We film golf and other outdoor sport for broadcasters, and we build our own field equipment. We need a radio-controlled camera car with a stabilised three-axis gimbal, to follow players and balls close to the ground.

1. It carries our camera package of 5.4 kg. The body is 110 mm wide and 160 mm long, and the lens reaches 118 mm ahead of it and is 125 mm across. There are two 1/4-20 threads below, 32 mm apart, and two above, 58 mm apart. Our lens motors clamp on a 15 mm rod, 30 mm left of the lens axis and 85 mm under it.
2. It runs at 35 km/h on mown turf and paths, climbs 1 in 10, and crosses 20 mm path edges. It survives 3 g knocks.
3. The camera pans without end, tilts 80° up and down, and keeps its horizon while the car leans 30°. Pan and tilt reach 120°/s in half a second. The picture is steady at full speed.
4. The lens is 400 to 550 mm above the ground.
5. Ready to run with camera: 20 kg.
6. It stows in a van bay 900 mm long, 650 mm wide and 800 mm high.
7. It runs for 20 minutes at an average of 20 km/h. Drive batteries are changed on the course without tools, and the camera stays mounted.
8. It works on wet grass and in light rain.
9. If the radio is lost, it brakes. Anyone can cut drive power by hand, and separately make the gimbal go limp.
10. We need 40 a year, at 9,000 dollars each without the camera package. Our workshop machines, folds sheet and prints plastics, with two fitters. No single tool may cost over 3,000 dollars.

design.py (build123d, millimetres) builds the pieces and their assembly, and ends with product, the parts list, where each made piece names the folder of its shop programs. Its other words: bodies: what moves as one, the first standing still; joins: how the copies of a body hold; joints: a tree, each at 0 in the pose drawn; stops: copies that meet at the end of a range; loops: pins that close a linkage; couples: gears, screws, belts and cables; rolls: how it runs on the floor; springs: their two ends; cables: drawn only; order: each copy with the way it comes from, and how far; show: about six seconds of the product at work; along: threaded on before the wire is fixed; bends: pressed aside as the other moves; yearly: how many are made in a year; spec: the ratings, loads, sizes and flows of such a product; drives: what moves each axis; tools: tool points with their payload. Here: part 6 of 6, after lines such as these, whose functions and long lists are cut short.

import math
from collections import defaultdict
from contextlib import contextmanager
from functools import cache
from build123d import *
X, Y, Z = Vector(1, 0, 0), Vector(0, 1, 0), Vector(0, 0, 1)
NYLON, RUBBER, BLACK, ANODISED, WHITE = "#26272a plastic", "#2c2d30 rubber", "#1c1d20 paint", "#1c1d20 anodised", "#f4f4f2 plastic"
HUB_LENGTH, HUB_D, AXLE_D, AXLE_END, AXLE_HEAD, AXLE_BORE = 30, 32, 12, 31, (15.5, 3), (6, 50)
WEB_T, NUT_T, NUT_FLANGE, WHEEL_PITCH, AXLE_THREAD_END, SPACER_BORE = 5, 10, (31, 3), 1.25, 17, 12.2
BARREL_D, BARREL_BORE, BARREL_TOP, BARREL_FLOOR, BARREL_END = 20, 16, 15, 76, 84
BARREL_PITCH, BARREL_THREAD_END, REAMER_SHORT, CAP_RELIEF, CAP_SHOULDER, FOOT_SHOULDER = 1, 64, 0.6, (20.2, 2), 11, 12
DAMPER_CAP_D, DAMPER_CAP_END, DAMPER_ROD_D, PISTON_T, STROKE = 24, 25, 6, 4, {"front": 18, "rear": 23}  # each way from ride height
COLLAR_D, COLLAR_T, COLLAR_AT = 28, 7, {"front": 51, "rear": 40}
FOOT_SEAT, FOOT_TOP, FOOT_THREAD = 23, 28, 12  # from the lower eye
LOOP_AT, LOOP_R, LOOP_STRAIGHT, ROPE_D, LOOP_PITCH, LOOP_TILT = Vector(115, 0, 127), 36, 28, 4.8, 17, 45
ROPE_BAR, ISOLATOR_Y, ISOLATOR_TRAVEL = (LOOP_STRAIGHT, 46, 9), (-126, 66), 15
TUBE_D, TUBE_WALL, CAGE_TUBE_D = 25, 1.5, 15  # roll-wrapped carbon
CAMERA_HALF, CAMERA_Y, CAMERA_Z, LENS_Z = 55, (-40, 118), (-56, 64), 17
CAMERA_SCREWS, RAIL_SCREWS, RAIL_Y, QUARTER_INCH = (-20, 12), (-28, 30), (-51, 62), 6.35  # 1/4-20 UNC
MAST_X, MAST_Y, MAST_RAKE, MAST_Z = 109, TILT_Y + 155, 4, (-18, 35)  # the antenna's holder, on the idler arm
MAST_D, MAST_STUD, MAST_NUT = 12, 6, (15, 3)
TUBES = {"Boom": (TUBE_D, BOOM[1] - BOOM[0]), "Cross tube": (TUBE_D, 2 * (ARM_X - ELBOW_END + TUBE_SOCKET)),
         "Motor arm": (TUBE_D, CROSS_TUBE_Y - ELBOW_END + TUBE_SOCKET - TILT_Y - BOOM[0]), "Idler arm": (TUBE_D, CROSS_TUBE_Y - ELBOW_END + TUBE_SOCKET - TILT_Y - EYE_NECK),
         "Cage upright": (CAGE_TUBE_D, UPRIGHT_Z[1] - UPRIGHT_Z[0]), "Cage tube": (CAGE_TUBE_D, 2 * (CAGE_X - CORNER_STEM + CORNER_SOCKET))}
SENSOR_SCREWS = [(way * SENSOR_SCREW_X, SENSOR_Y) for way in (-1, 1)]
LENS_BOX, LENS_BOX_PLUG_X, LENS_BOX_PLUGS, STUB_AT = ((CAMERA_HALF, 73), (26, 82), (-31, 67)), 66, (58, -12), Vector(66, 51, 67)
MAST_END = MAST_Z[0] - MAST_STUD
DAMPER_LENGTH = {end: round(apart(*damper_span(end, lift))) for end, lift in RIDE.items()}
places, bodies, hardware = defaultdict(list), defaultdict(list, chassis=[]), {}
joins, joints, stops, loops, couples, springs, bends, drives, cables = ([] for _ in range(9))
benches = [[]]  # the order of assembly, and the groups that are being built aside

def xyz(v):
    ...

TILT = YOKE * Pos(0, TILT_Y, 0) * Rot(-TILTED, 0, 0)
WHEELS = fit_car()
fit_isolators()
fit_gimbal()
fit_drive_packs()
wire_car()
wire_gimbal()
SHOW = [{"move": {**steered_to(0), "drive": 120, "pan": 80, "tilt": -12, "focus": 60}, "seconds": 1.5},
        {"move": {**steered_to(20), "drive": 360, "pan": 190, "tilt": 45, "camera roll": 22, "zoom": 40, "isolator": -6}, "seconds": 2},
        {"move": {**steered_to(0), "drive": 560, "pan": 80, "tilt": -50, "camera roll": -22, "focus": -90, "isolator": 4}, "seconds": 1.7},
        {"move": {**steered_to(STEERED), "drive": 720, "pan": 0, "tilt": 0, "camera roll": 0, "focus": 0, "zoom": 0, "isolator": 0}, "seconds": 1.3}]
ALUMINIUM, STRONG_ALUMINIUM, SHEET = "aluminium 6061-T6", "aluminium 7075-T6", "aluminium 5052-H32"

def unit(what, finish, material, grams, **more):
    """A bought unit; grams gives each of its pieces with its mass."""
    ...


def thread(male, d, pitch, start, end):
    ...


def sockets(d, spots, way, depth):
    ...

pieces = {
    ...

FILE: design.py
    **unit("wire-rope isolator, three loops of 4.8 stainless rope, 30 N at 6 Hz", "#b3a070 paint", ALUMINIUM, {"Rope bar": 25},
           threads=sockets(4, [(0, k * LOOP_PITCH / 2, ROPE_BAR[2] / 2) for k in (-1, 1)], -Z, ROPE_BAR[2])),
    **unit("frameless brushless motor 70 x 17, 20 poles, 14.8 V, 1 N m rated at 2.8 A, 2.7 N m peak at 7.5 A", "copper", "steel", {"Stator": 175}),
    **unit("frameless brushless motor 70 x 17, 20 poles, 14.8 V, 1 N m rated at 2.8 A, 2.7 N m peak at 7.5 A", "steel", "steel", {"Rotor": 50}),
    **unit("neodymium disc magnet 6 x 3, diametrically magnetised", "steel", "steel", {"Encoder magnet": 0}),
    **unit("wave spring washer for a bearing of 42 outside, 41.5 x 36.5 x 0.4", "steel", "spring steel", {"Wave washer": 0}),
    **unit("rubber buffer sleeve 4 x 7, 4 long", RUBBER, "rubber NBR", {"Stop sleeve": 0}),
    **unit("latching mushroom stop button with a break contact, in a box with two ears", "#b3201c plastic", "ABS", {"Stop button": 18}),
    **{name: {"bought": f"roll-wrapped carbon tube {d} x {d - 2 * TUBE_WALL:g}, {length:g} long", "finish": "#232427 plastic", "material": "carbon fibre", "grams": round(math.pi * (d - TUBE_WALL) * TUBE_WALL * length * 0.00155)}
       for name, (d, length) in TUBES.items()},
    **unit("rubber cable bush for a 5 hole, 3.5 bore", RUBBER, "rubber EPDM", {"Cable bush": 0}),
    **unit("hook-and-loop strap 20 x 180", "black plastic", "fabric", {"Gimbal pack strap": 0}, flexible=True),
    **unit("frame buckle for a 20 strap", "#2c2d30 plastic", "acetal (POM)", {"Strap buckle": 0}),
    **unit("tube end plug 25", "black plastic", "PA6", {"Boom plug": 0}),
    **unit("lithium polymer pack 14.8 V 2.6 Ah with protection and thermistor", "#15171d plastic", "ABS", {"Gimbal pack": 240}),
    **unit("XT30 plug, 15 A, 30 A for a minute", "black plastic", "PA6", {"Pack plug": 0}),
    **unit("balance plug JST-XH, 5 ways", WHITE, "PA6", {"Balance plug": 0}),
    **unit("charging plug JST-RCY, 2 ways", "#c81e32 plastic", "PA6", {"Charging plug": 0}),
    **unit("2.4 GHz gimbal receiver 5 V", "black plastic", "ABS", {"Gimbal receiver": 40}),
    **unit("wireless motion-control receiver 5 V", "black plastic", "ABS", {"Motion receiver": 22}),
    **unit("2.4 GHz satellite receiver 3.3 V", "#333437 plastic", "ABS", {"Satellite receiver": 4}),
    **unit("six-axis inertial sensor 3.3 V in its case", "black plastic", "ABS", {"Inertial sensor": 12}, threads=sockets(3, [(x, 0, 0) for x, _ in SENSOR_SCREWS], -Z, 7)),
    **unit("cinema camera 14.4 V 60 W with PL mount and rear module", BLACK, ALUMINIUM, {"Camera": 2150},
           threads=[thread(False, QUARTER_INCH, 1.27, (0, y, z), (0, y, z + 8 * way)) for ys, z, way in ((CAMERA_SCREWS, CAMERA_Z[0], 1), (RAIL_SCREWS, CAMERA_Z[1], -1)) for y in ys]),
    "Camera screw": {"bought": "socket cap screw 1/4-20 x 1/2 inch", "material": "stainless steel 304", "finish": "stainless steel", "threads": [thread(True, QUARTER_INCH, 1.27, (0, 0, 0), (0, 0, -12.7))]},
    **unit("cine zoom lens 17-35 mm, PL mount", "#2b2d33 paint", ALUMINIUM, {"Lens": 1550, "Focus ring": 30, "Zoom ring": 24, "Iris ring": 22}),
    **unit("cine zoom lens 17-35 mm, PL mount", "#1a2a3c paint", "glass", {"Lens glass": 110}),
    **unit("aluminium lens rod 15 x 147", BLACK, ALUMINIUM, {"Lens rod": 0}),
    **unit("geared focus motor 14.4 V, 0.4 N m rated, 0.8 N m peak, with encoder and rod clamp", BLACK, ALUMINIUM, {"Focus motor": 170, "Focus pinion": 14}),
    **unit("geared zoom motor 14.4 V, 0.4 N m rated, 0.8 N m peak, with encoder and rod clamp", BLACK, ALUMINIUM, {"Zoom motor": 180, "Zoom pinion": 12}),
    **unit("cable tie 4.8 x 140", WHITE, "PA6", {"Cable tie": 0}, flexible=True),
    **unit("wireless lens controller 14.4 V with two motor outputs", BLACK, ALUMINIUM, {"Lens controller": 190}, threads=[thread(False, 6, 0.75, STUB_AT, STUB_AT - Z * 6)]),
    **unit("stub antenna 2.4 GHz, M6 x 0.75 stud", "black plastic", "TPU", {"Stub antenna": 0}, threads=[thread(True, 6, 0.75, Z * 0, Z * -5)]),
    **unit("push-pull plug, 9 mm, 7 ways", "chrome", "brass C360", {"Push-pull plug": 10}),
    **unit("BNC plug 75 ohm with boot", "#c6cacd paint", "brass C360", {"Video plug": 18}),
    **unit("right-angle power plug 14.4 V 8 A", "black plastic", "PVC", {"Power plug": 0}),
    **unit("video transmitter 14.4 V 8 W", BLACK, ALUMINIUM, {"Video transmitter": 260}),
    **unit("antenna feed-through, BNC socket and M12 x 1 stud below, M8 x 1 socket above", WHITE, "acetal (POM)", {"Antenna base": 0},
           threads=[thread(True, MAST_D, 1, Z * (MAST_Z[0] + 2), Z * MAST_END), thread(False, 8, 1, Z * (MAST_Z[1] + 13), Z * (MAST_Z[1] + 4))]),
    **unit("panel nut M12 x 1", "chrome", "brass C360", {"Antenna nut": 0}, threads=[thread(False, MAST_D, 1, Z * 0, Z * -MAST_NUT[1])]),
    **unit("whip antenna 2 GHz, M8 x 1 stud", "black plastic", "TPU", {"Whip antenna": 0}, threads=[thread(True, 8, 1, Z * 13, Z * 5)]),
    **unit("lithium-ion camera battery 14.4 V 98 Wh with protection and thermistor", "#1e1e1f plastic", "ABS", {"Camera battery": 560}),
    **unit("lithium polymer pack 14.8 V 1.3 Ah with protection, in a padded pouch", "#333338 rubber", "fabric", {"Padded pack": 150}),
    **unit("hook-and-loop strap 20 x 300", "black plastic", "fabric", {"Pouch strap": 8}, flexible=True),
    **unit("right-angle locking power plug 5.5 x 2.1, 3 A", "brass", "brass C360", {"Angled plug": 8}),
    **unit("camera-control module with a finned case, for the camera's top port", "#a3202c anodised", ALUMINIUM, {"Control module": 16}),
    **hardware,
    **unit("sealed ball bearing 6800-2RS, 10 x 19 x 5, 0.84 kN static", "steel", "bearing steel 100Cr6", {"Bearing 6800 inner ring": 0, "Bearing 6800 outer ring": 0}),
    **unit("sealed ball bearing 6803-2RS, 17 x 26 x 5, 1.57 kN static", "steel", "bearing steel 100Cr6", {"Bearing 6803 inner ring": 0, "Bearing 6803 outer ring": 0}),
    **unit("sealed ball bearing 6901-2RS, 12 x 24 x 6, 1.46 kN static", "steel", "bearing steel 100Cr6", {"Bearing 6901 inner ring": 0, "Bearing 6901 outer ring": 0}),
    **unit("ball bearing 6904-2Z, 20 x 37 x 9, 3.65 kN static", "steel", "bearing steel 100Cr6", {"Bearing 6904 inner ring": 12, "Bearing 6904 outer ring": 25}),
    **unit("ball bearing 6905-2Z, 25 x 42 x 9, 4.55 kN static", "steel", "bearing steel 100Cr6", {"Bearing 6905 inner ring": 14, "Bearing 6905 outer ring": 28}),
}
for name, planned in {
    **{name: [thread(True, AXLE_D, WHEEL_PITCH, Z * AXLE_END, Z * AXLE_THREAD_END)] for name in ("Front axle", "Rear axle")},
    "Wheel nut": [thread(False, AXLE_D, WHEEL_PITCH, Z * 0, Z * NUT_T)],
    "Damper barrel": [thread(True, BARREL_D, BARREL_PITCH, Z * BARREL_TOP, Z * BARREL_THREAD_END)],
    "Damper cap": [thread(False, BARREL_D, BARREL_PITCH, Z * DAMPER_CAP_END, Z * (BARREL_TOP + CAP_RELIEF[1]))],
    "Spring collar": [thread(False, BARREL_D, BARREL_PITCH, Z * 0, Z * (COLLAR_T + 2))],
    "Damper foot": [thread(False, 6, 1, Z * FOOT_TOP, Z * (FOOT_TOP - FOOT_THREAD))],
    **{f"{end.capitalize()} damper rod": [thread(True, 6, 1, Z * (length - FOOT_TOP + FOOT_THREAD - 2), Z * (length - FOOT_TOP))] for end, length in DAMPER_LENGTH.items()},
}.items():
    pieces[name]["threads"] = planned

PAYLOAD_KG = 5.4  # the gimbal's rating, balanced where roll and tilt cross; the camera package that is drawn already weighs as much

product = {
    "name": "Radio-controlled chase camera car with a three-axis gimbal",
    "yearly": 40,
    "pieces": pieces,
    "bodies": dict(bodies),
    "joins": joins,
    "joints": joints,
    "stops": stops,
    "loops": loops,
    "couples": couples,
    "springs": springs,
    "drives": drives,
    # Drive rail: two 14.8 V packs in series, each by a keyed EC8 plug, 29.6 V, at most 100 A, by 8 AWG leads through the 125 A fuse and the blue EC8 battery connector, which is pulled to stop the car, to the speed controller.
    #   Drive motor: three phase leads and a Hall-sensor lead from the speed controller, which also brakes it and runs its own fan.
    # Radio rail: 7.4 V 6 A from the speed controller's regulator, by the throttle lead to the receiver; the steering servo plugs into the receiver.
    # Gimbal rail: two 14.8 V packs, each by its own XT30 plugs, 20 A fuse and ideal diode on the controller board, so that neither feeds the other; together they give 3.2 A at rated torque and 22.5 A for an instant.
    #   They turn with the boom, so pan needs no slip ring. The stop button on the post, or a break in its lead, cuts all three bridges off the rail; the radio's kill switch and its failsafe disable them from afar.
    #   Pan, roll and tilt motors: 2.8 A rated, 7.5 A peak, each from three legs of 35 A MOSFETs through a Nano-Fit plug (8 A); pan and tilt by the braided looms, roll by its own lead.
    #   The controller reads two phase currents of each, and takes a blocked axis back to its rated current after two seconds.
    # Logic rails: 5 V 0.5 A and 3.3 V 0.3 A from the controller board, for the three encoders (beside the motor leads), the inertial sensor (through the junction box) and three receivers.
    #   The two 5 V receivers have 5-way JST GH plugs; the 3.3 V encoders and satellite receiver have 3-way ones, all with one pin-out, and the inertial sensor a 4-way one.
    # Camera rail: the 14.4 V camera battery, 5 A, for the camera and, by the power plug, the lens controller, which drives the focus and zoom motors by their push-pull leads.
    # Video rail: the padded 14.8 V pack on the yoke, 0.6 A, by the angled plug and a lead beside the antenna's to the video transmitter, which it runs for two hours.
    "cables": cables,
    "rolls": {"along": [0, -1, 0], "wheels": WHEELS, "driven_by": "left rear wheel"},
    "order": benches[0],
    "bends": bends,
    "tools": [{"on": "Baseplate-1", "at": xyz(TILT.position), "payload_kg": PAYLOAD_KG}],
    "show": SHOW,
    "spec": {"grams": 20000, "volts": 29.6,
             "loads": [{"on": "Baseplate-1", "newtons": round(PAYLOAD_KG * 9.81), "way": [0, 0, -1], "at": xyz(TILT.position)}]},
}
